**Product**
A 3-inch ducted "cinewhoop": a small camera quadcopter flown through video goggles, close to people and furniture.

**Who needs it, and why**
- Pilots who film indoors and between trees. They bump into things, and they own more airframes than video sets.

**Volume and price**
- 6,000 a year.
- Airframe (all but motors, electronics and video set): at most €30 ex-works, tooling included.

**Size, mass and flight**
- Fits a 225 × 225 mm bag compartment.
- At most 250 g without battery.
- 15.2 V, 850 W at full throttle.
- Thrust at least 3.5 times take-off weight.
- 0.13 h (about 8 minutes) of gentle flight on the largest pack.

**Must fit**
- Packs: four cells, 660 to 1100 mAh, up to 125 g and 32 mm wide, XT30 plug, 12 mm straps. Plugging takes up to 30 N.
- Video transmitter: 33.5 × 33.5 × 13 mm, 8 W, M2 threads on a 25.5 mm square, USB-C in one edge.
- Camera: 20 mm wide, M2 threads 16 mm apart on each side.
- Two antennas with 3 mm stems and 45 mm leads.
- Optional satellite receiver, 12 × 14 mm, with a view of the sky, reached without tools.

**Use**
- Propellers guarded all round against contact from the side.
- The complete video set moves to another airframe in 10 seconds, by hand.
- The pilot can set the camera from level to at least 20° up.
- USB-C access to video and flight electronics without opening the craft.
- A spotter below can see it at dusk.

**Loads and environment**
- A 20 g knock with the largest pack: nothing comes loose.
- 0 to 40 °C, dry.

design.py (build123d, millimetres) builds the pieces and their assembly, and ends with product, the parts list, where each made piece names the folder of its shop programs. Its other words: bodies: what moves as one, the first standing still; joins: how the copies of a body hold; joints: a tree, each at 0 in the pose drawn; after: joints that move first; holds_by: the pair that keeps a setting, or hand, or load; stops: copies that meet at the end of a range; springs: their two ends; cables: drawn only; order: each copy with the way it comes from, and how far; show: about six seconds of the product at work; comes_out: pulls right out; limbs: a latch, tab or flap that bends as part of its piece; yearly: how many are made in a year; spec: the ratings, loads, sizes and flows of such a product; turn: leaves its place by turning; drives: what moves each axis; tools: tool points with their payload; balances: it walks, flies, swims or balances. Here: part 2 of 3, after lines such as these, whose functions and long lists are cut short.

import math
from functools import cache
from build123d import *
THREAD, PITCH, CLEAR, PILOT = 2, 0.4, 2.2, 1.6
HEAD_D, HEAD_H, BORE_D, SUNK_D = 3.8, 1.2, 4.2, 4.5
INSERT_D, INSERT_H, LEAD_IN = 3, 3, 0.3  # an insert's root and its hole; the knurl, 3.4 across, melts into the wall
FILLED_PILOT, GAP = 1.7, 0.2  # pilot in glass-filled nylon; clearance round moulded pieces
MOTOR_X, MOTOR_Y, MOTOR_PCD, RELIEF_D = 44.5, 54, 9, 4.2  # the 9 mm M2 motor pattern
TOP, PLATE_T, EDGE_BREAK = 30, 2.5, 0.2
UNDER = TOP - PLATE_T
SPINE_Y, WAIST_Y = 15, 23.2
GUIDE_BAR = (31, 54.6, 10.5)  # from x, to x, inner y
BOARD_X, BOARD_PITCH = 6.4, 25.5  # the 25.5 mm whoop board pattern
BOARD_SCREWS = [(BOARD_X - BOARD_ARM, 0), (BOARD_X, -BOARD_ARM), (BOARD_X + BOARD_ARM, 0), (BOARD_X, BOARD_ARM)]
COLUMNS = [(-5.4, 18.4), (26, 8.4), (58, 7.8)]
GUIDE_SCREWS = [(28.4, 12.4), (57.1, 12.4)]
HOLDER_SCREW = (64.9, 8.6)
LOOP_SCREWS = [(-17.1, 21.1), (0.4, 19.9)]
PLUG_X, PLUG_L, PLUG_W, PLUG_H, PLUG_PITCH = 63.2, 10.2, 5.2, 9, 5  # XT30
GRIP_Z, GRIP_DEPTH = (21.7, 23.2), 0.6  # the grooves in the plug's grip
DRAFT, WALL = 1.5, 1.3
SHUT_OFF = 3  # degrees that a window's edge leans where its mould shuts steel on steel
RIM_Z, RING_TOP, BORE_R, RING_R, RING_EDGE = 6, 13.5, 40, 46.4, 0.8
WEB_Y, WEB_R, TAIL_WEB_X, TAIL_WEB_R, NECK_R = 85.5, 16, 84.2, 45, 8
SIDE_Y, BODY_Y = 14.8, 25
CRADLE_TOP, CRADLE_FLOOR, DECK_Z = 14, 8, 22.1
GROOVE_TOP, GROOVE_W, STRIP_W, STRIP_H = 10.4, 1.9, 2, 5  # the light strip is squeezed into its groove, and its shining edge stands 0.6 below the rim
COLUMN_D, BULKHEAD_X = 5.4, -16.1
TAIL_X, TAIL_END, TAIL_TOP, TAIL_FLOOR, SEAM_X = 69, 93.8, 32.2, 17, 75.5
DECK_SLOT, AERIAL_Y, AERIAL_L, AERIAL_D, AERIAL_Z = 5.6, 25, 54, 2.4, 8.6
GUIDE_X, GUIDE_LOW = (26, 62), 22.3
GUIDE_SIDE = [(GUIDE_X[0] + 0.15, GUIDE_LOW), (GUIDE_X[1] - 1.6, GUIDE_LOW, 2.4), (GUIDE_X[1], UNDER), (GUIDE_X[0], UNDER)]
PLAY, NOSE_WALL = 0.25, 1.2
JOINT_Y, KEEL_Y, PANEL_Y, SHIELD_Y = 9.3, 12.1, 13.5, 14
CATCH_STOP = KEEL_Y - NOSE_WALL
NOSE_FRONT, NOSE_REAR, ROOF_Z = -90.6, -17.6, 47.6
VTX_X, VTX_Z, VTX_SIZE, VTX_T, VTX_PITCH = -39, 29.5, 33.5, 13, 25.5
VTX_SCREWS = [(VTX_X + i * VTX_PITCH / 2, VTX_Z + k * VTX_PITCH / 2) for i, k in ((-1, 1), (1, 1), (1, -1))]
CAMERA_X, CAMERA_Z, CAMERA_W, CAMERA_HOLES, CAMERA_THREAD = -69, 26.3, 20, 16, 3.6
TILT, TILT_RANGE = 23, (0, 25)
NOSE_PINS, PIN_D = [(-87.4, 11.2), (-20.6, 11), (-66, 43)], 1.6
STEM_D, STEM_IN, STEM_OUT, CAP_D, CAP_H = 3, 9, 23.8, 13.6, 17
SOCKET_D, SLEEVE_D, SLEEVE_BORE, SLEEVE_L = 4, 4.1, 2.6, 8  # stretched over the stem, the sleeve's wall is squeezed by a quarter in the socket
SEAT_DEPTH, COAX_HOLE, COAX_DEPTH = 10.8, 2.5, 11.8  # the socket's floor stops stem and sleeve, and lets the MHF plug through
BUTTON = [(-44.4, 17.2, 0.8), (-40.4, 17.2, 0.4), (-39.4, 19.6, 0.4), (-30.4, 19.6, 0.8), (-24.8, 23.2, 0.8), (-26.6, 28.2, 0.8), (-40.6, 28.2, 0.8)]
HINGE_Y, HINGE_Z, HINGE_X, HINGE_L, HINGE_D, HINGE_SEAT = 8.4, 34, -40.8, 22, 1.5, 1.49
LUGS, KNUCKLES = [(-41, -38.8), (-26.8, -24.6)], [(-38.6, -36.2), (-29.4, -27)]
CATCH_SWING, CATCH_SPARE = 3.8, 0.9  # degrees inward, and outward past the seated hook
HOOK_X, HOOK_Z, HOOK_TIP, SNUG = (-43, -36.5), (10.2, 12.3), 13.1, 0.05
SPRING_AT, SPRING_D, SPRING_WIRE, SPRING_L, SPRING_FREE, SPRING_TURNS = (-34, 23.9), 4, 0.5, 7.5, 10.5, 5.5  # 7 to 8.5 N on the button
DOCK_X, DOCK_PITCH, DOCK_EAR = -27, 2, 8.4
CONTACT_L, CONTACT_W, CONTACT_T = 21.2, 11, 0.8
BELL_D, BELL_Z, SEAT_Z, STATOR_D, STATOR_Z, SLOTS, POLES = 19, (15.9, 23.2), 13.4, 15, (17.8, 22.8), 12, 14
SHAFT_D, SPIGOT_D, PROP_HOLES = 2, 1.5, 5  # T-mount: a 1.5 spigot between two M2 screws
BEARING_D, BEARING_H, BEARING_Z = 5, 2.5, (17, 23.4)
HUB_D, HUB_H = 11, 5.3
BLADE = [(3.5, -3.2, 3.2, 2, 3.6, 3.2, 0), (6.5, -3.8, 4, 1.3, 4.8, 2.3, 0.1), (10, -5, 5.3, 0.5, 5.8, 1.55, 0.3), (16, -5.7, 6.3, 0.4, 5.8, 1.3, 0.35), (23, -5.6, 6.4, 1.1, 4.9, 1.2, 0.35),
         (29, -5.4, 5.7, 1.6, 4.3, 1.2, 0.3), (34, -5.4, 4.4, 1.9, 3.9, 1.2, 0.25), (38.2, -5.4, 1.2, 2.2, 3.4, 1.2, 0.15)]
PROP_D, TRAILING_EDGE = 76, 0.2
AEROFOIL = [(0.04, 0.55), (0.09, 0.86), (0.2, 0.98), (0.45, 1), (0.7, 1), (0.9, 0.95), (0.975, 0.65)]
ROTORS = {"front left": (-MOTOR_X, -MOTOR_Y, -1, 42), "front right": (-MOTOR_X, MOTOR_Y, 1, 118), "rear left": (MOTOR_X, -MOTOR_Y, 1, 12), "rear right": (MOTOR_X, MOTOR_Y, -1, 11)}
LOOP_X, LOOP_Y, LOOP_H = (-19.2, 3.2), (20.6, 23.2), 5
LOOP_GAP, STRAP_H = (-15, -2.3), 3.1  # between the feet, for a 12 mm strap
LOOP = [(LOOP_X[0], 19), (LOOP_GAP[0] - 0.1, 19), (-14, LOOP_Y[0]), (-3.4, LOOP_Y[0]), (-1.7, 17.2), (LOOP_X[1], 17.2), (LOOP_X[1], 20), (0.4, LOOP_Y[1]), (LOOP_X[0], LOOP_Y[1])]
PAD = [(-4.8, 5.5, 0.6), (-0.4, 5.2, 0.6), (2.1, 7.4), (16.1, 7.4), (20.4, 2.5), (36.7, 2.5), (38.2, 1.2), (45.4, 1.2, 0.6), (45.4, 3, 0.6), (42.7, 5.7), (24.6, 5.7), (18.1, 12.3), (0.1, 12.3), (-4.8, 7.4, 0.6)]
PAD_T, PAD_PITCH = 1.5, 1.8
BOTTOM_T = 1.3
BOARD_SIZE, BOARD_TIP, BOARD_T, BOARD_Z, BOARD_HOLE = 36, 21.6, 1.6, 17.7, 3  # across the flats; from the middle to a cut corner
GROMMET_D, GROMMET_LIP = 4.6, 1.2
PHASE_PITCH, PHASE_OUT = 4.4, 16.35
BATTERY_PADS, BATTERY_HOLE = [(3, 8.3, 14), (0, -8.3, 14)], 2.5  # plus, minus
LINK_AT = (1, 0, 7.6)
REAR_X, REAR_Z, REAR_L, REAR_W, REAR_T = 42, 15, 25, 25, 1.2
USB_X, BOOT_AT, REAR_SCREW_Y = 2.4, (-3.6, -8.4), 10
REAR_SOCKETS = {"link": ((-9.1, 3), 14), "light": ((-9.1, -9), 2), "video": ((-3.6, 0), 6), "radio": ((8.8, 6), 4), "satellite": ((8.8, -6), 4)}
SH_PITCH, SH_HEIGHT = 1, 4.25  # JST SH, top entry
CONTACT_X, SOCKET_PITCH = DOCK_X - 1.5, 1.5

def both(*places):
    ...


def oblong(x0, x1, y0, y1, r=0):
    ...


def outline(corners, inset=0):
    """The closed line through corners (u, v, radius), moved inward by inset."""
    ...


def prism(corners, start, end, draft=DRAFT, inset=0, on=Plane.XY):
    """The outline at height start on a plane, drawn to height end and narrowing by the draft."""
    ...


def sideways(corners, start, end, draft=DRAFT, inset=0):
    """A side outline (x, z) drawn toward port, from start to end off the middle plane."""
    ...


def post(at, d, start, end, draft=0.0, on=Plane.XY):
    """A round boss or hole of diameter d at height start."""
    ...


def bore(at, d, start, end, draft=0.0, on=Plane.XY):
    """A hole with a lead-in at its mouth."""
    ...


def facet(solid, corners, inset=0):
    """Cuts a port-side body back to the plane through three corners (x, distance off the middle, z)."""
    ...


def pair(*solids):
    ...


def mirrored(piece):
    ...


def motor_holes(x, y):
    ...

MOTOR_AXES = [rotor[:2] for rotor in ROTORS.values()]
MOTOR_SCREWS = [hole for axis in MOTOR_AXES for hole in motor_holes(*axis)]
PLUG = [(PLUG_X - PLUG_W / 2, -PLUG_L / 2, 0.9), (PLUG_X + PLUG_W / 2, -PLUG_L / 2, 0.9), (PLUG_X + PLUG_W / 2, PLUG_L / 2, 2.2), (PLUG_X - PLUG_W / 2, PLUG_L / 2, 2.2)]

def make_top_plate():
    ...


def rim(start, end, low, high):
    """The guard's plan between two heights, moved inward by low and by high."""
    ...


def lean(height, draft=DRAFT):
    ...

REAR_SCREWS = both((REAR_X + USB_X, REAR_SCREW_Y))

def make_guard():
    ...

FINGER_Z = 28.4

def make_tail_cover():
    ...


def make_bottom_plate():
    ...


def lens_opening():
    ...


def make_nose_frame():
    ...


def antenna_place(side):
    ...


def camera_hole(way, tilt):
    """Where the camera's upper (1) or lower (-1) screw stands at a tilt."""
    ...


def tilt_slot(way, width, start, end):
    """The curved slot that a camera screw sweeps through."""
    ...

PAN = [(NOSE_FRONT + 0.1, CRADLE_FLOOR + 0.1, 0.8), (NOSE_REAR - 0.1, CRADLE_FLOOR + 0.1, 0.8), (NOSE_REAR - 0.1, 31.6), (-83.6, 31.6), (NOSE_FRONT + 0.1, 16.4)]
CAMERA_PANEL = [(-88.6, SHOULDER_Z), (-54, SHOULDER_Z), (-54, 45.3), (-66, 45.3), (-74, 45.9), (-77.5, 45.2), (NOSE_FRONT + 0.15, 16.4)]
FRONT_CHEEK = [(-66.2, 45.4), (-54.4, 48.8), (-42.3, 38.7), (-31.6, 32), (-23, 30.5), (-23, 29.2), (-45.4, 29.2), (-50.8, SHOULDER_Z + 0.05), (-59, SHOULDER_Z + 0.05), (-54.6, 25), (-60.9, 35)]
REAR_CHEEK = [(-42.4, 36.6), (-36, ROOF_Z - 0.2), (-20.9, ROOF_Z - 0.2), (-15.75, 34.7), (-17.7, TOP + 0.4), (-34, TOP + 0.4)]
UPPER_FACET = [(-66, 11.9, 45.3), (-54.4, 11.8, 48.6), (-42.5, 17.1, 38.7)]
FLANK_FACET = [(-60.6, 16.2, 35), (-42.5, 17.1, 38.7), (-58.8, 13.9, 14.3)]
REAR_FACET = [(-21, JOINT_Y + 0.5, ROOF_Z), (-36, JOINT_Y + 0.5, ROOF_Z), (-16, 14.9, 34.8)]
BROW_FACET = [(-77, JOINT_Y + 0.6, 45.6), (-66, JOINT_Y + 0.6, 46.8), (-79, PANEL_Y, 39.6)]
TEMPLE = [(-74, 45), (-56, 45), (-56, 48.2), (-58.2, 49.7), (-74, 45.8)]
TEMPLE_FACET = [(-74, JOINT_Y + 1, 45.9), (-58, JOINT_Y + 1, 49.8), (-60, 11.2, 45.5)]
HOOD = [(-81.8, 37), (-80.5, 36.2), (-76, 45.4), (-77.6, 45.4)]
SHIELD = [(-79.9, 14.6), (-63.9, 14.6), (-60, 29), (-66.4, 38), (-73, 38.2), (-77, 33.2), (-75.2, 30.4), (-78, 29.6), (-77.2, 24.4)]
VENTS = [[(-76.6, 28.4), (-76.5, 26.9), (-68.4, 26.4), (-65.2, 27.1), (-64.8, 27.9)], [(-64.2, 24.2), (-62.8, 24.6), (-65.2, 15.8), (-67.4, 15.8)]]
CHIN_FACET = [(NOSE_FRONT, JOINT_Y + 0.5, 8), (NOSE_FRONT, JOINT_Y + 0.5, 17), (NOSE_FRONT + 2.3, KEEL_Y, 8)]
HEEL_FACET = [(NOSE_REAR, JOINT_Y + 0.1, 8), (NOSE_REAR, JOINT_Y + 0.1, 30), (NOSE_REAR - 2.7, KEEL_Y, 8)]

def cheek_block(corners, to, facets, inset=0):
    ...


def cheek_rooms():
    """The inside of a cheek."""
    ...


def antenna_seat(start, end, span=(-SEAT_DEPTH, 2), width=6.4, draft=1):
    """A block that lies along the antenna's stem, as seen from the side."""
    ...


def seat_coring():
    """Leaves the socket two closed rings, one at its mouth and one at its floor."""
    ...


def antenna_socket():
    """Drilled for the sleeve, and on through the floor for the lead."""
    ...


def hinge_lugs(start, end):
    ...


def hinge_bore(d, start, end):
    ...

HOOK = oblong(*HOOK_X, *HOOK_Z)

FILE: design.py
@cache
def moulded_cheek():
    with BuildPart() as cheek:
        add(cheek_block(PAN, KEEL_Y, [CHIN_FACET, HEEL_FACET]))
        add(cheek_block(CAMERA_PANEL, PANEL_Y, [BROW_FACET, CHIN_FACET]))
        add(cheek_block(FRONT_CHEEK, 18, [UPPER_FACET, FLANK_FACET]))
        add(cheek_block(REAR_CHEEK, 16.3, [REAR_FACET]))
        add(cheek_block([(-55, ROOF_Z - 0.25), (-34, ROOF_Z - 0.25), (-34, 31), (-55, 31)], 13.5, [[(-55, 10.2, ROOF_Z), (-34, 10.2, ROOF_Z), (-42, 11.6, 37)]]))  # wall of the antenna's notch
        add([cheek_block(TEMPLE, 11.5, [TEMPLE_FACET]), facet(sideways(HOOD, JOINT_Y, PANEL_Y + 0.4), BROW_FACET, -0.3)])
        add(sideways(SHIELD, PANEL_Y - 0.1, SHIELD_Y, 40))
        add(sideways([(-62.9, 14.8), (-61.2, 14.8), (-56.4, 26.2), (-57.6, 27.8)], PANEL_Y - 0.1, SHIELD_Y, 30))  # rib
        add(Solid.make_loft([Plane.XZ.offset(y) * outline([(-50.8 - out / 3, 14), (-45.4 - out / 3, 28.8 + out), (-20, 28.8 + out), (-20, 14)]) for y, out in ((KEEL_Y + 0.4, 0), (17.2, 3))], ruled=True), mode=Mode.SUBTRACT)  # finger recess
        add(cheek_rooms(), mode=Mode.SUBTRACT)
        add([post(at, 6.4, JOINT_Y, VTX_T / 2, 1, Plane.XZ) for at in VTX_SCREWS])
        add([post(at, PIN_D, JOINT_Y, JOINT_Y - 2, 2, Plane.XZ) for at in NOSE_PINS])
        add([antenna_seat(JOINT_Y, VTX_T / 2 + 0.3), *hinge_lugs(JOINT_Y, VTX_T / 2 + 0.1)])
        add(sideways([(-78.4, 39), (-76.3, 34.2), (-73, 38.2)], PANEL_Y - 0.25, 15, -30), mode=Mode.SUBTRACT)
        add([cut for vent in VENTS for cut in (sideways(vent, SHIELD_Y - 0.4, 9.8, 2), sideways(vent, SHIELD_Y - 0.4, 15, -35))], mode=Mode.SUBTRACT)
        add(sideways([(-76, 24.3), (-75.9, 23.6), (-64.9, 25.1), (-64.7, 25.8)], PANEL_Y, 15, -20), mode=Mode.SUBTRACT)  # blind slit under the vent
        add([tilt_slot(way, CLEAR, JOINT_Y, 15) for way in (1, -1)], mode=Mode.SUBTRACT)
        for at in VTX_SCREWS:
            add([post(at, CLEAR, 0, 20, on=Plane.XZ), post(at, BORE_D - 0.1, JOINT_Y, 20, -0.6, Plane.XZ)], mode=Mode.SUBTRACT)
        add([Pos(0, 0, -0.1) * sideways(window, CATCH_STOP - 0.1, KEEL_Y + 0.1, 0, -0.3) for window in (BUTTON, HOOK)], mode=Mode.SUBTRACT)
        add([lens_opening(), seat_coring()], mode=Mode.SUBTRACT)
    return cheek.part


@cache
def make_left_cheek():
    with BuildPart() as cheek:
        add(moulded_cheek())
        add(antenna_socket(), mode=Mode.SUBTRACT)
        add(hinge_bore(HINGE_SEAT, LUGS[1][1] + 1, HINGE_X - 0.6), mode=Mode.SUBTRACT)  # the pin is pressed in, and the frame's back wall keeps it from walking out
    return cheek.part


def make_right_cheek():
    return mirrored(make_left_cheek())


# ---- Catches, drawn for the port side
CATCH_FACE = CATCH_STOP - (HINGE_Z - HOOK_Z[1] - 0.2) * math.tan(math.radians(CATCH_SPARE))
CATCH_BACK, CATCH_TOP, CATCH_PAD = CATCH_FACE - 1.3, HINGE_Z + 1.8, (-39.5, 15)


def catch_rooms():
    """Coring, and the pocket, which narrows to grip the spring's last coil."""
    return [post(SPRING_AT, SPRING_D + 0.4, VTX_T / 2, VTX_T / 2 + SPRING_L, 1.6, Plane.XZ), sideways([(-42.4, 19.4), (-41, 19.4), (-38.2, 22), (-38.2, 26.8), (-39.7, 26.8)], CATCH_BACK, 14.2),
            sideways([(-29.8, 21.8), (-26.6, 23.8), (-27.6, 26.8), (-29.8, 26.8)], CATCH_BACK, 13.8)]


@cache
def moulded_catch():
    (front, _), (_, rear) = KNUCKLES
    flange = [(HOOK_X[0], HOOK_Z[0]), (HOOK_X[1], HOOK_Z[0]), (-34.6, 18.4), (-30.6, 19), (-24, 22.8), (-25.8, 29.2), (rear, 30.2), (rear, CATCH_TOP), (front, CATCH_TOP), (front, 30.2), (-41.4, 29.2), (-45.6, 17)]
    with BuildPart() as catch:
        add(sideways(flange, CATCH_BACK, CATCH_FACE, 1))
        add(sideways(BUTTON, CATCH_FACE, 16.8, 0.7))
        add(prism([(-37.4, -17.5), (-36, -15.7), (-20, -15.3), (-20, -17.5)], 0, 40, 0).rotate(Axis((-37, 0, 26), (0, 1, 0)), 19), mode=Mode.SUBTRACT)  # finger hollow
        add(sideways([(-42.6, 19.2, 0.3), (-41.2, 19.2, 0.3), (-38.6, 26.4, 0.3), (-40, 26.4, 0.3)], 15.7, 17, -6), mode=Mode.SUBTRACT)
        # The ramp under the hook lets the nose click in, and the bevel on its tip finds the ledge again
        low, high = HOOK_Z
        hook = [(0.2 - CATCH_FACE, low + 0.05), (0.1 - KEEL_Y, low + 0.05), (-HOOK_TIP, high - 0.45), (-HOOK_TIP, high - 0.15), (0.3 - HOOK_TIP, high), (0.2 - CATCH_FACE, high)]
        add(prism(hook, HOOK_X[0] + 0.05, HOOK_X[1] - 0.05, 0, on=Plane.YZ))
        add([sideways(oblong(*knuckle, HINGE_Z - 1.8, CATCH_TOP), CATCH_BACK, VTX_T / 2 + 0.2, 1) for knuckle in KNUCKLES])
        add(post(SPRING_AT, SPRING_D + 2.4, CATCH_BACK, 8, 1, Plane.XZ))
        add(post(CATCH_PAD, 2, CATCH_BACK, VTX_T / 2 + (HINGE_Z - CATCH_PAD[1] + 1) * math.tan(math.radians(CATCH_SWING)), 1, Plane.XZ))  # inner stop
        add(catch_rooms(), mode=Mode.SUBTRACT)
    return catch.part


@cache
def make_left_catch():
    with BuildPart() as catch:
        add(moulded_catch())
        add(hinge_bore(HINGE_D + 0.1, LUGS[1][1], LUGS[0][0]), mode=Mode.SUBTRACT)
    return catch.part


def make_right_catch():
    return mirrored(make_left_catch())


def make_catch_spring():
    with BuildPart() as spring:
        with BuildSketch():
            Circle(SPRING_D / 2)
            Circle(SPRING_D / 2 - SPRING_WIRE, mode=Mode.SUBTRACT)
        extrude(amount=SPRING_L)
    return spring.part


# ---- Strap guides, strap loops and pads, drawn for the starboard side
def guide_pilots():
    return [post(at, PILOT, UNDER, GUIDE_LOW, 0.3) for at in GUIDE_SCREWS]


def strap_slot():
    return Solid.make_loft([Plane.XZ.offset(-y) * outline(oblong(32.4, 53.6, 23.7, 26.8, 1.5), inset) for y, inset in ((9, 0.1), (SPINE_Y - 0.6, 0), (SPINE_Y + 0.2, -0.7))], ruled=True)


@cache
def make_right_guide():
    x0, x1, y0 = GUIDE_BAR
    with BuildPart() as guide:
        add(prism(oblong(0, 80, y0, SPINE_Y), UNDER, GUIDE_LOW, 1))
        add(sideways(GUIDE_SIDE, -20, 0, 0), mode=Mode.INTERSECT)
        add(prism([(x0, y0, 1), (x1, y0, 1), (x1, SPINE_Y), (x0, SPINE_Y)], UNDER, TOP, 1))
        add([post(at, COLUMN_D + 0.2, UNDER, GUIDE_LOW, -1) for at in COLUMNS[1:]], mode=Mode.SUBTRACT)
        add(strap_slot(), mode=Mode.SUBTRACT)
        # Sunk panel with slanted grip ribs
        ends = [(x0 + 0.9, x0 + 0.9), *[(x + 2.6, x) for x in (35.4, 38.4, 41.4, 44.4, 47.4)], (x1 - 0.1, x1 - 0.1)]
        add([prism([(a, y0 + 0.9), (c - 0.8, y0 + 0.9), (d - 0.8, SPINE_Y - 0.9), (b, SPINE_Y - 0.9)], TOP - 0.5, TOP + 0.1, -10) for (a, b), (c, d) in zip(ends, ends[1:])], mode=Mode.SUBTRACT)
        add(guide_pilots(), mode=Mode.SUBTRACT)
    return guide.part


def make_left_guide():
    return mirrored(make_right_guide())


def loop_pilots():
    return [post(at, FILLED_PILOT, TOP - HEAD_H, TOP + LOOP_H - 1) for at in LOOP_SCREWS]


def loop_gap():
    front, rear = LOOP_GAP
    below, above = lean(1, SHUT_OFF), lean(STRAP_H, SHUT_OFF)
    return sideways([(front - below, TOP - 1), (rear + below, TOP - 1), (rear - above, TOP + STRAP_H, 0.6), (front + above, TOP + STRAP_H, 0.6)], -25, -15, 0)


@cache
def make_right_loop():
    x0, x1 = LOOP_X
    with BuildPart() as loop:
        add(prism(LOOP, TOP, TOP + LOOP_H, 1))
        add(sideways([(x0 - 0.3, TOP), (x1 + 1, TOP), (x1, TOP + 2.6), (1, TOP + LOOP_H), (x0 + 0.9, TOP + LOOP_H), (x0 - 0.1, TOP + 3.6)], -25, -15, 0), mode=Mode.INTERSECT)
        add(loop_gap(), mode=Mode.SUBTRACT)
        add([post(at, BORE_D - 0.3, TOP, TOP - HEAD_H, 1) for at in LOOP_SCREWS])  # spigots in the plate's counterbores
        add(loop_pilots(), mode=Mode.SUBTRACT)
    return loop.part


def make_left_loop():
    return mirrored(make_right_loop())


@cache
def make_right_pad():
    field = Face(outline(PAD, 0.7))
    grid = [((i + k % 2 / 2) * PAD_PITCH - 4, k * PAD_PITCH / 2 + 0.5) for i in range(28) for k in range(14)]
    with BuildPart() as pad:
        add(prism(PAD, TOP, TOP + PAD_T, 2))
        with BuildSketch(Plane.XY.offset(TOP + PAD_T)):
            with Locations(*[at for at in grid if field.is_inside(at)]):
                RegularPolygon(0.5, 4)
        extrude(amount=-0.4, mode=Mode.SUBTRACT)
    return pad.part


def make_left_pad():
    return mirrored(make_right_pad())


# ---- Plug holder
LIP_Z, HOLDER_BACK, HOLDER_DEPTH = (GRIP_Z[0] + 0.15, GRIP_Z[1] - 0.15), PLUG_X + PLUG_W / 2 + 0.1, 4.8


def holder_rooms():
    """The fork's mouth, the narrower gap between its lips, and the screws' pilots."""
    mouth = lambda half: oblong(PLUG_X - PLUG_W, HOLDER_BACK, -half, half, 0.5)
    return [prism(mouth(PLUG_L / 2 + 0.1), LIP_Z[1], UNDER, -0.5), prism(mouth(PLUG_L / 2 - GRIP_DEPTH + 0.1), LIP_Z[0], LIP_Z[1], -0.5),
            *[post(at, PILOT, UNDER, UNDER - HOLDER_DEPTH, 0.3) for at in both(HOLDER_SCREW)]]


def holder_wedge():
    """All behind the fork's tips, which lean."""
    tips, low = PLUG_X - PLUG_W / 2 + 0.6, LIP_Z[0] - 1
    return sideways([(tips, UNDER), (tips + lean(UNDER - low, SHUT_OFF), low), (TAIL_X, low), (TAIL_X, UNDER)], -SIDE_Y, SIDE_Y, 0)


def make_plug_holder():
    """A fork whose lips lie in the grooves of the plug's grip; the opening in the top plate keeps the plug from sliding out."""
    x, y = HOLDER_SCREW
    half = PLUG_L / 2 + 0.2 + WALL
    with BuildPart() as holder:
        add(prism(oblong(PLUG_X - PLUG_W, HOLDER_BACK + WALL, -half, half, 0.5), UNDER, LIP_Z[0], 1))
        add(holder_wedge(), mode=Mode.INTERSECT)
        add([post(at, 4.4, UNDER, UNDER - HOLDER_DEPTH, 1) for at in both(HOLDER_SCREW)])
        add(prism(oblong(x - 1.2, x + 1.2, -y, y), UNDER, UNDER - 3, 1))
        add(holder_rooms(), mode=Mode.SUBTRACT)
    return holder.part


# ---- Propellers, with the hub's underside on z = 0
def mean_line(station, share):
    """The point of a blade's cambered middle at a share of its chord."""
    radius, trail, lead, low, high, _, camber = station
    return Vector(radius, trail + (lead - trail) * share, low + (high - low) * share + 4 * camber * share * (1 - share))


def blade_section(station):
    half = station[5] / 2
    face = lambda way: [mean_line(station, 0) + (0, 0, way * TRAILING_EDGE / 2), *[mean_line(station, share) + (0, 0, way * half * thick) for share, thick in AEROFOIL]]
    back, front = face(1), face(-1)
    points = [*back, mean_line(station, 1), *front[::-1]]
    roots = [math.sqrt(1 - share) for share in (0, *dict(AEROFOIL))]
    return Wire([Edge.make_spline(points, parameters=[*[-r for r in roots], 0, *roots[::-1]]), Edge.make_line(front[0], back[0])])


PROP_SCREWS = [(0, -PROP_HOLES / 2), (0, PROP_HOLES / 2)]


@cache
def make_anticlockwise_propeller():
    blade = Solid.make_loft([blade_section(station) for station in BLADE]) & post((0, 0), PROP_D, -1, 8)
    with BuildPart() as propeller:
        add(post((0, 0), HUB_D, 0, HUB_H, 0.6))
        with PolarLocations(0, 3):
            add(blade)
        add(bore((0, 0), SPIGOT_D + 0.02, HUB_H, 0, -0.6), mode=Mode.SUBTRACT)
        add([post(at, CLEAR + 0.1, HUB_H, 0, -0.6) for at in PROP_SCREWS], mode=Mode.SUBTRACT)
        add([post((way * 3.1, 0), 1.8, HUB_H, 1.4, 1) for way in (1, -1)], mode=Mode.SUBTRACT)  # coring
    return propeller.part


def make_clockwise_propeller():
    return mirrored(make_anticlockwise_propeller())


# ---- Circuit boards
def make_control_board():
    half = BOARD_SIZE / 2
    cut = BOARD_TIP * math.sqrt(2) - half
    with BuildPart() as board:
        with BuildSketch():
            add(Face(outline([(*on_edge(k, along, half), 2) for k in range(4) for along in (-cut, cut)])))
            with GridLocations(BOARD_PITCH, BOARD_PITCH, 2, 2):
                Circle(BOARD_HOLE / 2, mode=Mode.SUBTRACT)
            with Locations(*[on_edge(*pad) for pad in BATTERY_PADS]):
                Circle(BATTERY_HOLE / 2, mode=Mode.SUBTRACT)
            with Locations(*[(BOARD_PLACE.inverse() * Pos(x, y, BOARD_Z)).position for x, y in both(COLUMNS[1])]):
                Circle(COLUMN_D / 2 + 0.6, mode=Mode.SUBTRACT)
        extrude(amount=BOARD_T)
    return board.part


def on_edge(edge, along, out):
    """A place on the control board, in its own frame."""
    spot = Vector(out, along).rotate(Axis.Z, 90 * edge)
    return spot.X, spot.Y


def make_rear_board():
    with BuildPart() as board:
        with BuildSketch():
            RectangleRounded(REAR_L, REAR_W, 1)
            with Locations(*both((USB_X, REAR_SCREW_Y))):
                Circle(CLEAR / 2, mode=Mode.SUBTRACT)
        extrude(amount=REAR_T)
    return board.part


def make_contact_board():
    with BuildPart() as board:
        with BuildSketch():
            RectangleRounded(CONTACT_W, CONTACT_L, 0.5)
        extrude(amount=CONTACT_T)
    return board.part


# ---- Bought: fasteners
def button_screw(length):
    with BuildPart() as screw:
        with BuildSketch(Plane.XZ):
            with BuildLine():
                Polyline((1.05, HEAD_H), (0, HEAD_H), (0, -length), (THREAD / 2 - 0.2, -length), (THREAD / 2, 0.2 - length), (THREAD / 2, 0), (HEAD_D / 2, 0), (HEAD_D / 2, 0.25))
                RadiusArc((HEAD_D / 2, 0.25), (1.05, HEAD_H), -1.8)
            make_face()
        revolve(axis=Axis.Z)
        with BuildSketch(Plane.XY.offset(HEAD_H)):
            RegularPolygon(0.75, 6, major_radius=False)
        extrude(amount=-0.9, mode=Mode.SUBTRACT)
    return screw.part


def sunk_screw(length):
    with BuildPart() as screw:
        with BuildSketch(Plane.XZ):
            Polygon((0, 0), (0, -length), (THREAD / 2 - 0.2, -length), (THREAD / 2, 0.2 - length), (THREAD / 2, -1.24), (2.24, 0), align=None)
        revolve(axis=Axis.Z)
        with BuildSketch():
            RegularPolygon(0.65, 6, major_radius=False)
        extrude(amount=-0.9, mode=Mode.SUBTRACT)
    return screw.part


def sleeve(outer, bore, start, end):
    with BuildPart() as tube:
        add(post((0, 0), outer, start, end))
        add(post((0, 0), bore, start, end), mode=Mode.SUBTRACT)
    return tube.part


def make_board_nut():
    with BuildPart() as nut:
        with BuildSketch():
            RegularPolygon(2, 6, major_radius=False)
            Circle(THREAD / 2, mode=Mode.SUBTRACT)
        extrude(amount=1.6)
        add(post((0, 0), 3.8, 1.6, 2.2, 26) - post((0, 0), THREAD, 1.6, 2.2))
    return nut.part


def make_hinge_pin():
    with BuildPart() as pin:
        add(post((0, 0), HINGE_D, 0, HINGE_L))
        chamfer(pin.edges().filter_by(GeomType.CIRCLE), 0.15)
    return pin.part


def make_grommet():
    with BuildPart() as grommet:
        add([post((0, 0), GROMMET_D, -GROMMET_LIP, 0), post((0, 0), BOARD_HOLE, 0, BOARD_T), post((0, 0), GROMMET_D, BOARD_T, BOARD_T + GROMMET_LIP)])
        Hole(THREAD / 2 + 0.02)
    return grommet.part


# ---- Bought: the motor, about its axis, at its height in the craft
BASE_Z, TUBE_D, MAGNET_R, MAGNET_Z = 25, 6.4, (7.7, 8.5), STATOR_Z[0] - 0.3
TOOTH_W, COIL_T, COIL_R = 1.3, 0.45, (4.3, 6.8)
RING_SEAT_Z, BELL_LIP = BELL_Z[0] + 0.4, 0.5  # the steel ring is bonded on a lip of the aluminium bell


def make_motor_base():
    with BuildPart() as base:
        with BuildSketch(Plane.XY.offset(BASE_Z)):
            Circle(5.2)
            with PolarLocations(MOTOR_PCD / 2, 4):
                Circle(2)
        extrude(amount=UNDER - BASE_Z)
        add(post((0, 0), TUBE_D, BASE_Z, BEARING_Z[0]))
        add([post((0, 0), 4, UNDER, 0), post((0, 0), BEARING_D, BEARING_Z[0], BEARING_Z[0] + BEARING_H), post((0, 0), BEARING_D, BEARING_Z[1], UNDER)], mode=Mode.SUBTRACT)
        add([post(at, THREAD, UNDER, BASE_Z) for at in motor_holes(0, 0)], mode=Mode.SUBTRACT)
    return base.part


def make_motor_stator():
    with BuildPart() as stator:
        with BuildSketch(Plane.XY.offset(STATOR_Z[0])):
            Circle(STATOR_D / 2)
            Circle(STATOR_D / 2 - 0.6, mode=Mode.SUBTRACT)
            with PolarLocations(STATOR_D / 2, SLOTS, 180 / SLOTS):
                Rectangle(2, 0.8, mode=Mode.SUBTRACT)
            with PolarLocations(5.4, SLOTS):
                Rectangle(3.4, TOOTH_W)
            Circle(4)
            Circle(TUBE_D / 2, mode=Mode.SUBTRACT)
        extrude(amount=STATOR_Z[1] - STATOR_Z[0])
    return stator.part

def make_motor_winding():
    low, high = STATOR_Z
    half = TOOTH_W / 2
    coil = prism(oblong(-half - COIL_T, half + COIL_T, low - 0.8, high + 0.9, 0.5), *COIL_R, 0, on=Plane.YZ) - prism(oblong(-half, half, low, high), 4, 7, 0, on=Plane.YZ)
    with BuildPart() as winding:
        with PolarLocations(0, SLOTS):
            add(coil)
        add(sleeve(9, 7.4, high + 0.2, high + 0.7))
    return winding.part


def make_motor_bell():
    low, lip = BELL_Z[0], MAGNET_R[1]
    with BuildPart() as bell:
        with BuildSketch(Plane.XZ):
            Polygon((SHAFT_D / 2, SEAT_Z), (4.2, SEAT_Z), (4.6, low - 1.2), (BELL_D / 2 - 0.9, low - 0.7), (BELL_D / 2, low), (BELL_D / 2, RING_SEAT_Z), (lip, RING_SEAT_Z), (lip, MAGNET_Z),
                    (lip - BELL_LIP, MAGNET_Z), (lip - BELL_LIP, RING_SEAT_Z), (1.5, low + 0.6), (1.5, BEARING_Z[0] - 0.05), (SHAFT_D / 2, BEARING_Z[0] - 0.05), align=None)
        revolve(axis=Axis.Z)
        with BuildSketch(Plane.XY.offset(SEAT_Z)):
            with PolarLocations(6.4, 6):
                RectangleRounded(2.8, 4.2, 1)
        extrude(amount=3, mode=Mode.SUBTRACT)
        add([post(at, THREAD, SEAT_Z, low + 0.7) for at in PROP_SCREWS], mode=Mode.SUBTRACT)
    return bell.part


def make_motor_ring():
    """The iron behind the magnets, which closes their flux."""
    return sleeve(BELL_D, 2 * MAGNET_R[1], RING_SEAT_Z, BELL_Z[1])


def make_motor_magnets():
    inner, outer = MAGNET_R
    with BuildPart() as magnets:
        add(sleeve(2 * outer, 2 * inner, MAGNET_Z, STATOR_Z[1]))
        with BuildSketch(Plane.XY.offset(STATOR_Z[0] + 0.2)):
            with PolarLocations(inner, POLES):
                Rectangle(3, 0.6)
        extrude(amount=6, mode=Mode.SUBTRACT)
    return magnets.part


def make_motor_shaft():
    clip_z = BEARING_Z[1] + BEARING_H + 0.05
    with BuildPart() as shaft:
        add([post((0, 0), SHAFT_D, SEAT_Z, UNDER - 0.5), post((0, 0), SPIGOT_D, SEAT_Z, SEAT_Z - 4.5), post((0, 0), 3.4, clip_z, clip_z + 0.4)])
    return shaft.part


# ---- Bought: video unit
def make_transmitter():
    top = VTX_SIZE / 2
    with BuildPart() as unit:
        with BuildSketch(Plane.XZ):
            RectangleRounded(VTX_SIZE, VTX_SIZE, 2.5)
            with GridLocations(VTX_PITCH, VTX_PITCH, 2, 2):
                Circle(THREAD / 2, mode=Mode.SUBTRACT)
        extrude(amount=VTX_T / 2, both=True)
        with BuildSketch(Plane.XY.offset(top)):
            with Locations((-2.2, -0.8)), GridLocations(1.5, 1, 14, 1):
                Rectangle(0.7, 3.6)
            with Locations((0, 3.8)):
                SlotOverall(8.9, 3.2)
                Rectangle(6.6, 0.7, mode=Mode.SUBTRACT)
            with Locations((-11.6, 4.6), (11.6, 4.6)):
                Rectangle(4.4, 2.2)
        extrude(amount=-2, mode=Mode.SUBTRACT)
    return unit.part


LENS_X, LENS_D = -14.4, 12


def make_camera():
    """Looks along -x, with its tilt axis at the origin."""
    shroud = [(y * a, z * b, 1.5) for y, z, order in ((1, 1, 1), (-1, 1, -1), (-1, -1, 1), (1, -1, -1)) for a, b in ((9.9, 6.4), (6.4, 10.2))[::order]]
    with BuildPart() as camera:
        add(prism(oblong(-CAMERA_W / 2, CAMERA_W / 2, -11, 11, 2), -5, 7, 0, on=Plane.YZ))
        add(post((0, 0), 16, -5, -10, on=Plane.YZ))
        add(prism(shroud, -10, LENS_X - 1, 3, on=Plane.YZ))
        add([prism([(-6, way * 9.9, 0.5), (6, way * 9.9, 0.5), (5, way * 7.6), (0, way * 8.6, 12), (-5, way * 7.6)], LENS_X - 1, LENS_X - 2.2, 12, on=Plane.YZ) for way in (1, -1)])  # the shroud's petals
        add(post((0, 0), LENS_D + 0.1, LENS_X, LENS_X - 1, -50, Plane.YZ), mode=Mode.SUBTRACT)
        add(pair(*[post((0, way * CAMERA_HOLES / 2), THREAD, CAMERA_W / 2, CAMERA_W / 2 - CAMERA_THREAD, on=Plane.XZ) for way in (1, -1)]), mode=Mode.SUBTRACT)
    return camera.part


def make_lens():
    with BuildPart() as lens:
        with BuildSketch():
            with BuildLine():
                Polyline((LENS_X - 1.5, 0), (LENS_X, 0), (LENS_X, LENS_D / 2), (LENS_X - 0.3, LENS_D / 2))
                TangentArc((LENS_X - 1.5, 0), (LENS_X - 0.3, LENS_D / 2), tangent=(0, 1))
            make_face()
        revolve(axis=Axis.X)
    return lens.part


def make_antenna():
    tip = STEM_OUT + CAP_H
    with BuildPart() as antenna:
        with BuildSketch(Plane.XZ):
            Polygon((0, -STEM_IN), (STEM_D / 2 - LEAD_IN, -STEM_IN), (STEM_D / 2, 2 * LEAD_IN - STEM_IN), (STEM_D / 2, STEM_OUT - 1), (2.2, STEM_OUT - 1), (2.4, STEM_OUT), (CAP_D / 2 - 0.8, STEM_OUT + 0.4), (CAP_D / 2, STEM_OUT + 1.4), (CAP_D / 2, STEM_OUT + 3.8),
                    (CAP_D / 2 - 0.15, STEM_OUT + 3.9), (CAP_D / 2 - 0.5, tip - 0.4), (CAP_D / 2 - 0.9, tip), (0, tip), align=None)
        revolve(axis=Axis.Z)
        with BuildSketch(Plane.XY.offset(tip)):
            with PolarLocations(CAP_D / 2 - 0.35, 4, 45):
                Circle(0.8)
        extrude(amount=-9, mode=Mode.SUBTRACT)
    return antenna.part


# ---- Bought: electrics
def make_battery_plug():
    floor = TOP - PLUG_H
    with BuildPart() as plug:
        add(prism(PLUG, floor, TOP, 0))
        add(prism(PLUG, floor + 3.4, TOP, 0, 0.55), mode=Mode.SUBTRACT)
        add([post(at, 2, floor + 3.4, floor) for at in both((PLUG_X, PLUG_PITCH / 2))], mode=Mode.SUBTRACT)
        add(pair(prism(oblong(PLUG_X - PLUG_W, PLUG_X + PLUG_W, PLUG_L / 2 - GRIP_DEPTH, PLUG_L), *GRIP_Z, 0)), mode=Mode.SUBTRACT)
    return plug.part


def make_plug_pin():
    with BuildPart() as pin:
        add([post((0, 0), 2, TOP - PLUG_H, TOP - 1.2), post((0, 0), 2.6, TOP - PLUG_H, TOP - PLUG_H - 3)])
        chamfer(pin.edges().sort_by(Axis.Z)[-1], 0.4)
        with BuildSketch(Plane.XY.offset(TOP)):
            Rectangle(3, 0.25)
            Rectangle(0.25, 3)
        extrude(amount=-4.5, mode=Mode.SUBTRACT)
    return pin.part


DOCK_ROWS, PIN_TAIL_Z, PIN_TAIL_OUT = [(2.5 - k) * DOCK_PITCH for k in range(6)], 4.2, 3.4


def make_spring_pin():
    with BuildPart() as pin:
        add([post((0, 0), 1.3, PIN_TAIL_Z - 0.3, CRADLE_FLOOR - 0.1), post((0, 0), 0.9, CRADLE_FLOOR - 0.1, CRADLE_FLOOR + NOSE_WALL), post((0, PIN_TAIL_Z), 0.5, 0, PIN_TAIL_OUT, on=Plane.YZ)])
    return pin.part


def make_pin_housing():
    with BuildPart() as housing:
        add(prism(oblong(-2.2, 2.2, -DOCK_EAR - 2.2, DOCK_EAR + 2.2, 2), RIM_Z - 2.4, RIM_Z, 0))
        add(prism(oblong(-1.4, 1.4, -6.1, 6.1, 0.4), RIM_Z, CRADLE_FLOOR - 0.1, 0))
        pin = make_spring_pin()
        add([Pos(0, y) * pin for y in DOCK_ROWS], mode=Mode.SUBTRACT)
        add([post(at, THREAD, RIM_Z, 0) for at in both((0, DOCK_EAR))], mode=Mode.SUBTRACT)
    return housing.part


def module(length, width, height):
    """A shielded radio module on z = 0."""
    with BuildPart() as unit:
        Box(length, width, 1, align=(Align.CENTER, Align.CENTER, Align.MIN))
        Box(length - 1, width - 3, height, align=(Align.CENTER, Align.CENTER, Align.MIN))
    return unit.part


def make_aerial():
    """A half-wave sleeve dipole along y."""
    with BuildPart() as aerial:
        add([post((0, 0), AERIAL_D, 0, -AERIAL_L / 2, on=Plane.XZ), post((0, 0), 1, 0, -AERIAL_L, on=Plane.XZ)])
    return aerial.part


def make_light_strip():
    """Shines from its lower edge."""
    low, outer = GROOVE_TOP - STRIP_H, WALL + (GROOVE_W - STRIP_W) / 2
    with BuildPart() as strip:
        add(rim(low, GROOVE_TOP, outer, outer))
        add(rim(low, GROOVE_TOP, outer + STRIP_W, outer + STRIP_W), mode=Mode.SUBTRACT)
        add(prism(oblong(-100, -80, -28, 28), 0, 20, 0), mode=Mode.SUBTRACT)
    return strip.part


def upright(places, z):
    return [Pos(x, y, z) for x, y in places]


def inverted(places, z):
    return [Pos(x, y, z) * Rot(180, 0, 0) for x, y in places]


def from_sides(places, y):
    return [Pos(x, side * y, z) * Rot(-90 * side, 0, 0) for side in (-1, 1) for x, z in places]


STATORS = [Pos(x, y) for x, y in MOTOR_AXES]
BELLS = [Pos(x, y) * Rot(0, 0, angle) for x, y, _, angle in ROTORS.values()]
BOARD_PLACE = Pos(BOARD_X, 0, BOARD_Z) * Rot(0, 0, 45)
CAMERA_PLACE = Pos(CAMERA_X, 0, CAMERA_Z) * Rot(0, TILT, 0)
RADIO_PLACE = Pos(67.8, SIDE_Y - WALL - 0.53, 12) * Rot(90 + DRAFT, 0, 0)
SATELLITE_PLACE = Pos(84.6, 0, FINGER_Z - 1.2 - 5) * Rot(0, 0, 90)
SPACER_Z = BOARD_Z + BOARD_T + GROMMET_LIP
SCREW_LENGTHS = {"Motor screw": 5, "Plate screw": 5, "Bottom screw": 5, "Board screw": 16, "Holder screw": 6, "Loop screw": 6, "Rear board screw": 5, "Cheek screw": 6, "Camera screw": 7, "Propeller screw": 8}

if __name__ == "__main__":
    screw = {length: button_screw(length) for length in set(SCREW_LENGTHS.values())}
    screws = lambda name, places: [place * screw[SCREW_LENGTHS[name]] for place in places]
    copies = lambda piece, places: [place * piece for place in places]
    hub = Pos(0, 0, SEAT_Z - HUB_H)
    assembly = Compound(children=[
        Location() * make_guard(),  # Guard-1
        Location() * make_top_plate(),  # Top plate-1
        Location() * make_bottom_plate(),  # Bottom plate-1
        Location() * make_tail_cover(),  # Tail cover-1
        Location() * make_left_guide(),  # Left strap guide-1
        Location() * make_right_guide(),  # Right strap guide-1
        Location() * make_left_loop(),  # Left strap loop-1
        Location() * make_right_loop(),  # Right strap loop-1
        Location() * make_left_pad(),  # Left battery pad-1
        Location() * make_right_pad(),  # Right battery pad-1
        Location() * make_plug_holder(),  # Plug holder-1
        Location() * make_battery_plug(),  # Battery plug-1
        *copies(make_plug_pin(), upright(both((PLUG_X, PLUG_PITCH / 2)), 0)),  # Plug pin
        BOARD_PLACE * make_control_board(),  # Control board-1
        *copies(make_grommet(), upright(BOARD_SCREWS, BOARD_Z)),  # Grommet
        *copies(sleeve(4, CLEAR, 0, UNDER - SPACER_Z), upright(BOARD_SCREWS, SPACER_Z)),  # Spacer
        *copies(make_board_nut(), inverted(BOARD_SCREWS, BOARD_Z - GROMMET_LIP)),  # Board nut
        Pos(REAR_X, 0, REAR_Z) * make_rear_board(),  # Rear board-1
        RADIO_PLACE * module(17, 11, 3),  # Radio receiver-1
        Pos(0, AERIAL_Y, AERIAL_Z) * make_aerial(),  # Radio aerial-1
        SATELLITE_PLACE * module(14, 12, 5),  # Satellite receiver-1
        Location() * make_light_strip(),  # Light strip-1
        Pos(DOCK_X, 0) * make_pin_housing(),  # Pin housing-1
        *copies(make_spring_pin(), [Pos(DOCK_X, y) for y in DOCK_ROWS]),  # Spring pin
        *copies(make_motor_base(), STATORS),  # Motor base
        *copies(make_motor_stator(), STATORS),  # Motor stator
        *copies(make_motor_winding(), STATORS),  # Motor winding
        *copies(sleeve(BEARING_D, SHAFT_D + 0.02, 0, BEARING_H), [place * Pos(0, 0, z) for place in STATORS for z in BEARING_Z]),  # Motor bearing
        *copies(make_motor_bell(), BELLS),  # Motor bell
        *copies(make_motor_ring(), BELLS),  # Motor ring
        *copies(make_motor_magnets(), BELLS),  # Motor magnets
        *copies(make_motor_shaft(), BELLS),  # Motor shaft
        *copies(make_clockwise_propeller(), [BELLS[0] * hub, BELLS[3] * hub]),  # Clockwise propeller
        *copies(make_anticlockwise_propeller(), [BELLS[1] * hub, BELLS[2] * hub]),  # Anticlockwise propeller
        Location() * make_nose_frame(),  # Nose frame-1
        Location() * make_left_cheek(),  # Left cheek-1
        Location() * make_right_cheek(),  # Right cheek-1
        Location() * make_left_catch(),  # Left catch-1
        Location() * make_right_catch(),  # Right catch-1
        *copies(make_hinge_pin(), [Pos(HINGE_X, side * HINGE_Y, HINGE_Z) * Rot(0, 90, 0) for side in (-1, 1)]),  # Hinge pin
        *copies(make_catch_spring(), from_sides([SPRING_AT], VTX_T / 2)),  # Catch spring
        Pos(CONTACT_X, 0, CRADLE_FLOOR + NOSE_WALL) * make_contact_board(),  # Contact board-1
        Pos(VTX_X, 0, VTX_Z) * make_transmitter(),  # Video transmitter-1
        CAMERA_PLACE * make_camera(),  # Camera-1
        CAMERA_PLACE * make_lens(),  # Lens-1
        *copies(make_antenna(), [antenna_place(-1), antenna_place(1)]),  # Antenna
        *copies(sleeve(SLEEVE_D, SLEEVE_BORE, -STEM_IN, SLEEVE_L - STEM_IN), [antenna_place(-1), antenna_place(1)]),  # Antenna sleeve
        *copies(sleeve(INSERT_D, THREAD, -INSERT_H, 0), upright(both(*COLUMNS), UNDER) + inverted(both(COLUMNS[0], COLUMNS[2]), RIM_Z)),  # Insert
        *screws("Motor screw", upright(MOTOR_SCREWS, TOP)),  # Motor screw
        *screws("Plate screw", upright(both(*COLUMNS), TOP - HEAD_H)),  # Plate screw
        *screws("Board screw", upright(BOARD_SCREWS, TOP - HEAD_H)),  # Board screw
        *screws("Holder screw", upright(both(HOLDER_SCREW), TOP - HEAD_H)),  # Holder screw
        *screws("Loop screw", inverted(both(*LOOP_SCREWS), UNDER)),  # Loop screw
        *screws("Bottom screw", inverted(both(COLUMNS[0], COLUMNS[2]), RIM_Z - BOTTOM_T)),  # Bottom screw
        *screws("Rear board screw", inverted(REAR_SCREWS, REAR_Z)),  # Rear board screw
        *screws("Cheek screw", from_sides(VTX_SCREWS, JOINT_Y)),  # Cheek screw
        *screws("Camera screw", from_sides([camera_hole(1, TILT), camera_hole(-1, TILT)], SHIELD_Y)),  # Camera screw
        *screws("Propeller screw", [bell * place for bell in BELLS for place in inverted(PROP_SCREWS, SEAT_Z - HUB_H)]),  # Propeller screw
        *copies(sunk_screw(7), upright(both(*GUIDE_SCREWS), TOP)),  # Guide screw
        *copies(sunk_screw(4), upright(both((DOCK_X, DOCK_EAR)), CRADLE_FLOOR)),  # Dock screw
    ])


# ---- Product
def made(name, material, finish, **more):
    return {name: {"folder": name.lower().replace(" ", "_"), "material": material, "finish": finish, **more}}


def handed(name, material, finish):
    return made(f"Left {name}", material, finish) | made(f"Right {name}", material, finish)


def bought(name, what, material, finish, grams, **more):
    return {name: {"bought": what, "material": material, "finish": finish, "grams": grams, **more}}


def tapped(start, end):
    return {"male": False, "d": THREAD, "pitch": PITCH, "from": list(start), "to": list(end)}


def all_of(name, *numbers):
    return [f"{name}-{k}" for k in numbers]


def first(name, count):
    return all_of(name, *range(1, count + 1))


GREY, ORANGE, SMOKE = "#3e3e40 plastic", "#e8601c plastic", "clear #77777a plastic"
MOTOR, VIDEO_CAMERA, XT30 = "brushless outrunner motor 1505 3800 KV, 4S, 14 A, N42SH", "FPV camera 20 mm, 4K, 3.3 V", "XT30 plug, male, 30 A"
DOCK = "spring contact connector, 6 pins at 2 mm, 2 A, with brass nuts in its ears"
FORMING, BLACK = ("Holder screw", "Loop screw", "Rear board screw"), ("Motor screw", "Cheek screw", "Propeller screw")
pieces = (
    made("Top plate", "phenolic laminate", "#161616 plastic")
    | made("Guard", "PA6", GREY) | made("Bottom plate", "PA6", GREY) | made("Tail cover", "PA6", GREY) | made("Plug holder", "PA6", "black plastic")
    | handed("strap guide", "PA6", ORANGE) | handed("strap loop", "PA6-GF30", "black plastic") | handed("battery pad", "rubber EPDM", "black rubber")
    | made("Nose frame", "PC-ABS", GREY) | handed("cheek", "PC-ABS", GREY) | handed("catch", "acetal (POM)", ORANGE) | made("Catch spring", "stainless steel 304", "stainless steel")
    | made("Clockwise propeller", "PC", SMOKE) | made("Anticlockwise propeller", "PC", SMOKE)
    | made("Control board", "FR4", "black plastic") | made("Rear board", "FR4", "black plastic") | made("Contact board", "FR4", "black plastic")
    | bought("Motor base", MOTOR, "aluminium 7075-T6", "black paint", 0.8, threads=[tapped((x, y, UNDER), (x, y, BASE_Z)) for x, y in motor_holes(0, 0)])
    | bought("Motor stator", MOTOR, "electrical steel M270-35A", "#3f6b2e paint", 3.2) | bought("Motor winding", MOTOR, "copper", "copper", 2.2)
    | bought("Motor bearing", MOTOR, "bearing steel 100Cr6", "steel", 0.2)
    | bought("Motor bell", MOTOR, "aluminium 7075-T6", "#101010 paint", 1, threads=[tapped((x, y, SEAT_Z), (x, y, BELL_Z[0] + 0.55)) for x, y in PROP_SCREWS])
    | bought("Motor ring", MOTOR, "mild steel S235", "#101010 paint", 3.1)
    | bought("Motor magnets", MOTOR, "neodymium", "nickel", 1.4) | bought("Motor shaft", MOTOR, "stainless steel 420", "steel", 0.4)
    | bought("Video transmitter", "digital video transmitter 33.5 x 33.5 x 13, 7.4 to 26.4 V, 8 W", "aluminium 6061-T6", "#202022 paint", 16,
             threads=[tapped((x - VTX_X, side * VTX_T / 2, z - VTX_Z), (x - VTX_X, side * 1, z - VTX_Z)) for x, z in VTX_SCREWS for side in (-1, 1)])
    | bought("Camera", VIDEO_CAMERA, "aluminium 6061-T6", "#28282a paint", 15,
             threads=[tapped((0, side * CAMERA_W / 2, way * CAMERA_HOLES / 2), (0, side * (CAMERA_W / 2 - CAMERA_THREAD), way * CAMERA_HOLES / 2)) for side in (-1, 1) for way in (-1, 1)])
    | bought("Lens", VIDEO_CAMERA, "glass", "#0c1410 plastic", 0.5) | bought("Antenna", "5.8 GHz antenna with 45 mm coaxial lead and MHF plug", "ABS", GREY, 2.1)
    | bought("Antenna sleeve", "silicone sleeve 2.6 x 4.1 x 8", "silicone", "#3e3e40 rubber", 0.07)
    | bought("Battery plug", XT30, "PA6", "black plastic", 0.4) | bought("Plug pin", XT30, "brass C360", "gold", 0.3)
    | bought("Pin housing", DOCK, "PBT-GF30", "black plastic", 0.5, threads=[tapped((x, y, RIM_Z), (x, y, RIM_Z - 2.4)) for x, y in both((0, DOCK_EAR))])
    | bought("Spring pin", DOCK, "brass C360", "gold", 0.04)
    | bought("Radio receiver", "2.4 GHz control receiver 17 x 11, 5 V, with SH lead", "FR4", "black plastic", 1) | bought("Satellite receiver", "satellite receiver with patch aerial, 12 x 14, 5 V, with SH lead", "FR4", "#b89a78 plastic", 2.6)
    | bought("Radio aerial", "2.4 GHz sleeve dipole antenna, 54 long, with coaxial lead and MHF plug", "ABS", "black plastic", 0.5)
    | bought("Light strip", "edge-emitting silicone light strip 2 x 5, ice blue, 12 V 3 W, with SH lead", "silicone", "#cfe8f5 plastic", 5.5)
    | bought("Grommet", "damping grommet M2 for a 3 mm hole", "silicone", "#e8c020 rubber", 0.05) | bought("Spacer", "nylon spacer 4 x 2.2 x 7", "PA6", "black plastic", 0.07)
    | {"Board nut": {"bought": "ISO10511 M2"}, "Insert": {"bought": "INSERT M2x3"}, "Dock screw": {"bought": "ISO10642 M2x4"}, "Hinge pin": {"bought": "ISO2338 1.5x22"}}
    | bought("Guide screw", "countersunk thread-forming socket screw 2 x 7", "bolt steel 23MnB4", "nickel", 0.2, threads=[{"male": True, "d": THREAD, "pitch": -PITCH, "from": [0, 0, -1.24], "to": [0, 0, -7]}])
)
for name, length in SCREW_LENGTHS.items():
    pieces |= bought(name, f"button head thread-forming socket screw 2 x {length}" if name in FORMING else f"button head socket screw M2x{length}" + " with a locking patch" * (name != "Board screw"), "bolt steel 23MnB4", "blackened steel" if name in BLACK else "nickel", round(0.07 + 0.02 * length, 2),
                     threads=[{"male": True, "d": THREAD, "pitch": -PITCH if name in FORMING else PITCH, "from": [0, 0, 0], "to": [0, 0, -length]}])


def wire(d, colour, *points, body="frame", start=None, end=None):
    """A lead through points; it leaves and arrives along start and end."""
    at = [Vector(p) for p in points]
    ways = [Vector(start) if start else at[1] - at[0], *[(c - b).normalized() + (b - a).normalized() for a, b, c in zip(at, at[1:], at[2:])], Vector(end) if end else at[-1] - at[-2]]
    bodies = body if isinstance(body, list) else [body] * len(at)
    return {"d": d, "finish": f"{colour} rubber", "through": [[b, [round(v, 2) for v in p], [round(v, 3) for v in way.normalized()]] for b, p, way in zip(bodies, at, ways)]}


def on_board(spot, z):
    return (BOARD_PLACE * Pos(*spot, z)).position


def phase_wire(fore, side, k):
    """One of a motor's three 24 AWG leads: under its arm, through the wall's notch and down into the board."""
    edge = {(1, 1): 0, (-1, 1): 1, (-1, -1): 2, (1, -1): 3}[fore, side]
    pad = on_board(on_edge(edge, -k * fore * side * PHASE_PITCH, PHASE_OUT), BOARD_T)
    lane = lambda back, z: (fore * (MOTOR_X - (back - 1.25 * k + 0.5) / math.sqrt(2)), side * (MOTOR_Y - (back + 1.25 * k - 0.5) / math.sqrt(2)), z)
    bend = (16.4 + 2.4 * k if fore > 0 else -8.8 - 1.8 * k, side * (15.8 - 1.8 * k if fore > 0 else 13.8 - 1.4 * k), 25.6 if fore > 0 else 25.8)
    return wire(1.2, "black", lane(5.9, 24.3), lane(10, 25.4), lane(18, 26.6), lane(33, 26.6), lane(41, 26.5), bend, pad, end=DOWN)


def socket_mouths(name):
    """Where the wires enter a plug under the rear board, from pin 1 on."""
    (x, y), pins = REAR_SOCKETS[name]
    way = 1 if name == "link" else -1
    return [Vector(REAR_X + x, y + way * (k - (pins - 1) / 2) * SH_PITCH, REAR_Z - SH_HEIGHT) for k in range(pins)]


UP, DOWN, AFT, AHEAD = (0, 0, 1), (0, 0, -1), (1, 0, 0), (-1, 0, 0)
PORT, STARBOARD = (0, -1, 0), (0, 1, 0)
LEAD_D, POWER, SERIAL = 0.6, ["red", "black"], ["yellow", "white"]
PAIRED = ["red", "red", "black", "black", *SERIAL]
# Rails:
#   pack    4S through the XT30, 15.2 V, 30 A (50 A in bursts of seconds): two thin-wall 16 AWG leads to the control board, which carries the shunt, the clamp diode and the capacitors
#   motors  four three-phase bridges on the control board, each with its own controller and gate driver, 40 A transistors and copper for 16 A steady;
#           13 A a motor at full throttle through three thin-wall 24 AWG leads; braking and position by back-EMF
#   12 V    step-down on the rear board, 2 A, fed by two pairs of the link lead: video transmitter 0.7 A through two pairs of spring pins and the contact board, light strip 0.25 A
#   5 V     step-down on the control board, or USB alone with the pack off and the bridges dead: radio and satellite receivers 0.2 A, four wires each from the rear board
#   3.3 V   regulator on the control board, 0.5 A: flight controller, gyro and motor controllers; the camera is fed by the transmitter through its own lead
# Stop: the radio's disarm switch and its failsafe shut the bridges; the XT30 isolates all.
# As on all such craft the pack has no fuse, which would drop it from the air: the flight controller reads the shunt and holds the throttle to the plug's rating, and a stalled motor's controller shuts its bridge.
# The flight controller also reads the board's temperature, warns the pilot and does not start the motors while the board is hot; in the air it never stops them for heat.
# Motor and battery leads are soldered to the control board's upper face on the bench; all others end in keyed plugs, which are pushed in from below before the bottom plate closes.
cables = [phase_wire(fore, side, k) for fore in (-1, 1) for side in (-1, 1) for k in (-1, 0, 1)]
for side, colour, pad in zip((-1, 1), POWER, BATTERY_PADS):  # plus is the pin at the plug's square end
    land = on_board(on_edge(*pad), BOARD_T + 0.7)
    cables.append(wire(2, colour, (PLUG_X - 1, side * PLUG_PITCH / 2, TOP - PLUG_H - 1.6), (52, side * 3.2, 19.7), (40, land.Y, 20.2), (30, land.Y, 20.6), land, start=AHEAD, end=(-1, 0, -0.2)))
for k, (mouth, colour) in enumerate(zip(socket_mouths("link"), [*PAIRED[:4], "white", "green", "red", "blue", *SERIAL * 3])):
    edge, along, out = LINK_AT
    top = on_board(on_edge(edge, along + (6.5 - k) * SH_PITCH, out), -SH_HEIGHT)
    cables.append(wire(LEAD_D, colour, top, (top.X + 4.5, 2.2 + 0.65 * k, 8.6), (20, 1 + 0.7 * k, 7.6), (mouth.X - 3, mouth.Y, 8), mouth, start=DOWN, end=UP))
for k, (mouth, y, colour) in enumerate(zip(socket_mouths("video"), DOCK_ROWS, PAIRED)):
    lane = -7.2 - 0.62 * k
    cables.append(wire(LEAD_D, colour, (DOCK_X + PIN_TAIL_OUT, y, PIN_TAIL_Z), (-17, y * 0.8 - 1.5, PIN_TAIL_Z), (-2, lane, 5.7), (16, lane + 0.6, 6.9), (mouth.X - 9, mouth.Y - 1, 6.6), (mouth.X - 3, mouth.Y, 7.2), mouth, start=AFT, end=UP))
    across = (2.5 - k) * SOCKET_PITCH
    cables.append(wire(LEAD_D, colour, (CONTACT_X - 3, across, CRADLE_FLOOR + NOSE_WALL + CONTACT_T + 1.2), (-34.6, across, 11.8), (-39, y * 0.6, 11.2), (-43, y * 0.6, VTX_Z - VTX_SIZE / 2), body="nose", start=(-1, 0, 0.2), end=(-1, 0, 1)))
for k, (radio, satellite, colour) in enumerate(zip(socket_mouths("radio"), socket_mouths("satellite"), POWER + SERIAL)):
    step = 0.7 * k
    cables.append(wire(LEAD_D, colour, radio, (53.4, 5.6 - step, 8), (58.6, 4 - step, 7.4), (63.6 + step, 6 - step, 7.3), (RADIO_PLACE * Pos(1.3 * k - 2.6, -4.8, 1)).position, start=DOWN, end=STARBOARD))
    # The loop under the tail lets the cover be lifted clear
    cables.append(wire(LEAD_D, colour, satellite, (53.4, -3.5 - step, 8), (58.6, -1.9 - step, 7.4), (73, -2 - step, 8), (76.5, -4 - step, 11), (72, -6 - step, 13.4), (67, -7.4 - step, 15), (68.4, -8 - step, 18.6), (78, -7.6 - step, 18.8),
                       (81.5 + step, -7.4 - step / 2, 19.2), (SATELLITE_PLACE * Pos(-6, -0.4 - 1.3 * k)).position, start=DOWN, end=UP))
for k, (mouth, colour) in enumerate(zip(socket_mouths("light"), POWER)):
    cables.append(wire(LEAD_D, colour, mouth, (36, -10.8 - 0.7 * k, 8), (46, -11.4 - 0.7 * k, 7.2), (60, -11.4 - 0.7 * k, 7), (TAIL_WEB_X - WALL - GROOVE_W - 0.05, -11 - k, AERIAL_Z), start=DOWN, end=AFT))
cables.append(wire(1.1, "black", (RADIO_PLACE * Pos(-8.5, -4.8, 1.2)).position, (52, 11.9, 7.2), (28, 11.9, 7.4), (16, 14, 8), (5, 17.6, AERIAL_Z), (0, AERIAL_Y, AERIAL_Z), start=AHEAD, end=STARBOARD))  # radio aerial
cables.append(wire(1.4, "black", (CAMERA_PLACE * Pos(7, 0, -7)).position, (-59.2, 0, 21.6), (-58.4, 0, 29), (VTX_X - VTX_SIZE / 2, 0, 35), body=["camera", "nose", "nose", "nose"], start=AFT, end=(1, 0, 1)))
for side in (-1, 1):  # the loop lets each antenna be plugged while its cheek stands open
    stem = antenna_place(side)
    loop = [(-48.6, 8.8, 25), (-50, 8.6, 18), (-54.6, 8.6, 14.6), (-59.2, 8.6, 19), (-59, 8.6, 26), (-56, 8.2, 31), (-52, VTX_T / 2 + 0.4, 34)]
    cables.append(wire(1.1, "black", *[(stem * Pos(0, 0, -s)).position for s in (STEM_IN, COAX_DEPTH)], *[(x, side * y, z) for x, y, z in loop], body="nose"))


def fixed(k):
    return [f"Motor base-{k}", f"Motor stator-{k}", f"Motor winding-{k}", *all_of("Motor bearing", 2 * k - 1, 2 * k)]


def turning(k):
    return [f"Motor bell-{k}", f"Motor ring-{k}", f"Motor magnets-{k}", f"Motor shaft-{k}"]


def put(names, way=UP, travel=20):
    return {"put": names if isinstance(names, list) else [names], "from": list(way), "travel": travel}


PROPELLERS = ["Clockwise propeller-1", "Anticlockwise propeller-1", "Anticlockwise propeller-2", "Clockwise propeller-2"]
SIDES = (("Left", 1, PORT), ("Right", 2, STARBOARD))
PINCHED = {"left catch": CATCH_SWING, "right catch": CATCH_SWING}
spin = lambda turns: {f"{name} rotor": sense * 360 * turns for name, (_, _, sense, _) in ROTORS.items()}

product = {
    "name": "Three-inch cinewhoop with a quick-release video nose",
    "yearly": 6000,
    "pieces": pieces,
    "bodies": {
        "frame": ["Guard-1"],
        **{f"{name} rotor": [*turning(k), PROPELLERS[k - 1], *all_of("Propeller screw", 2 * k - 1, 2 * k)] for k, name in enumerate(ROTORS, 1)},
        "nose": ["Nose frame-1", "Left cheek-1", "Right cheek-1", "Contact board-1", "Video transmitter-1", *first("Antenna", 2), *first("Antenna sleeve", 2), *first("Cheek screw", 6), *first("Catch spring", 2), *first("Hinge pin", 2)],
        "camera": ["Camera-1", "Lens-1", *first("Camera screw", 4)],
        "left catch": ["Left catch-1"],
        "right catch": ["Right catch-1"],
    },
    "joins": [
        *[[insert, "Guard-1", "press"] for insert in first("Insert", 10)],  # knurled, and set with a hot tip
        *[[name, on, "glue"] for name, on in (("Radio receiver-1", "Guard-1"), ("Radio aerial-1", "Guard-1"), ("Satellite receiver-1", "Tail cover-1"))],  # stuck on with double-sided tape
        ["Light strip-1", "Guard-1", "press"], ["Tail cover-1", "Guard-1", "snap"],
        *[[f"Hinge pin-{k}", f"{side} cheek-1", "press"] for side, k, _ in SIDES],
        *[[f"{side} battery pad-1", "Top plate-1", "glue"] for side, _, _ in SIDES],  # self-adhesive
        *[[f"Antenna sleeve-{k}", gripped, "press"] for side, k, _ in SIDES for gripped in (f"{side} cheek-1", f"Antenna-{k}")],
    ],
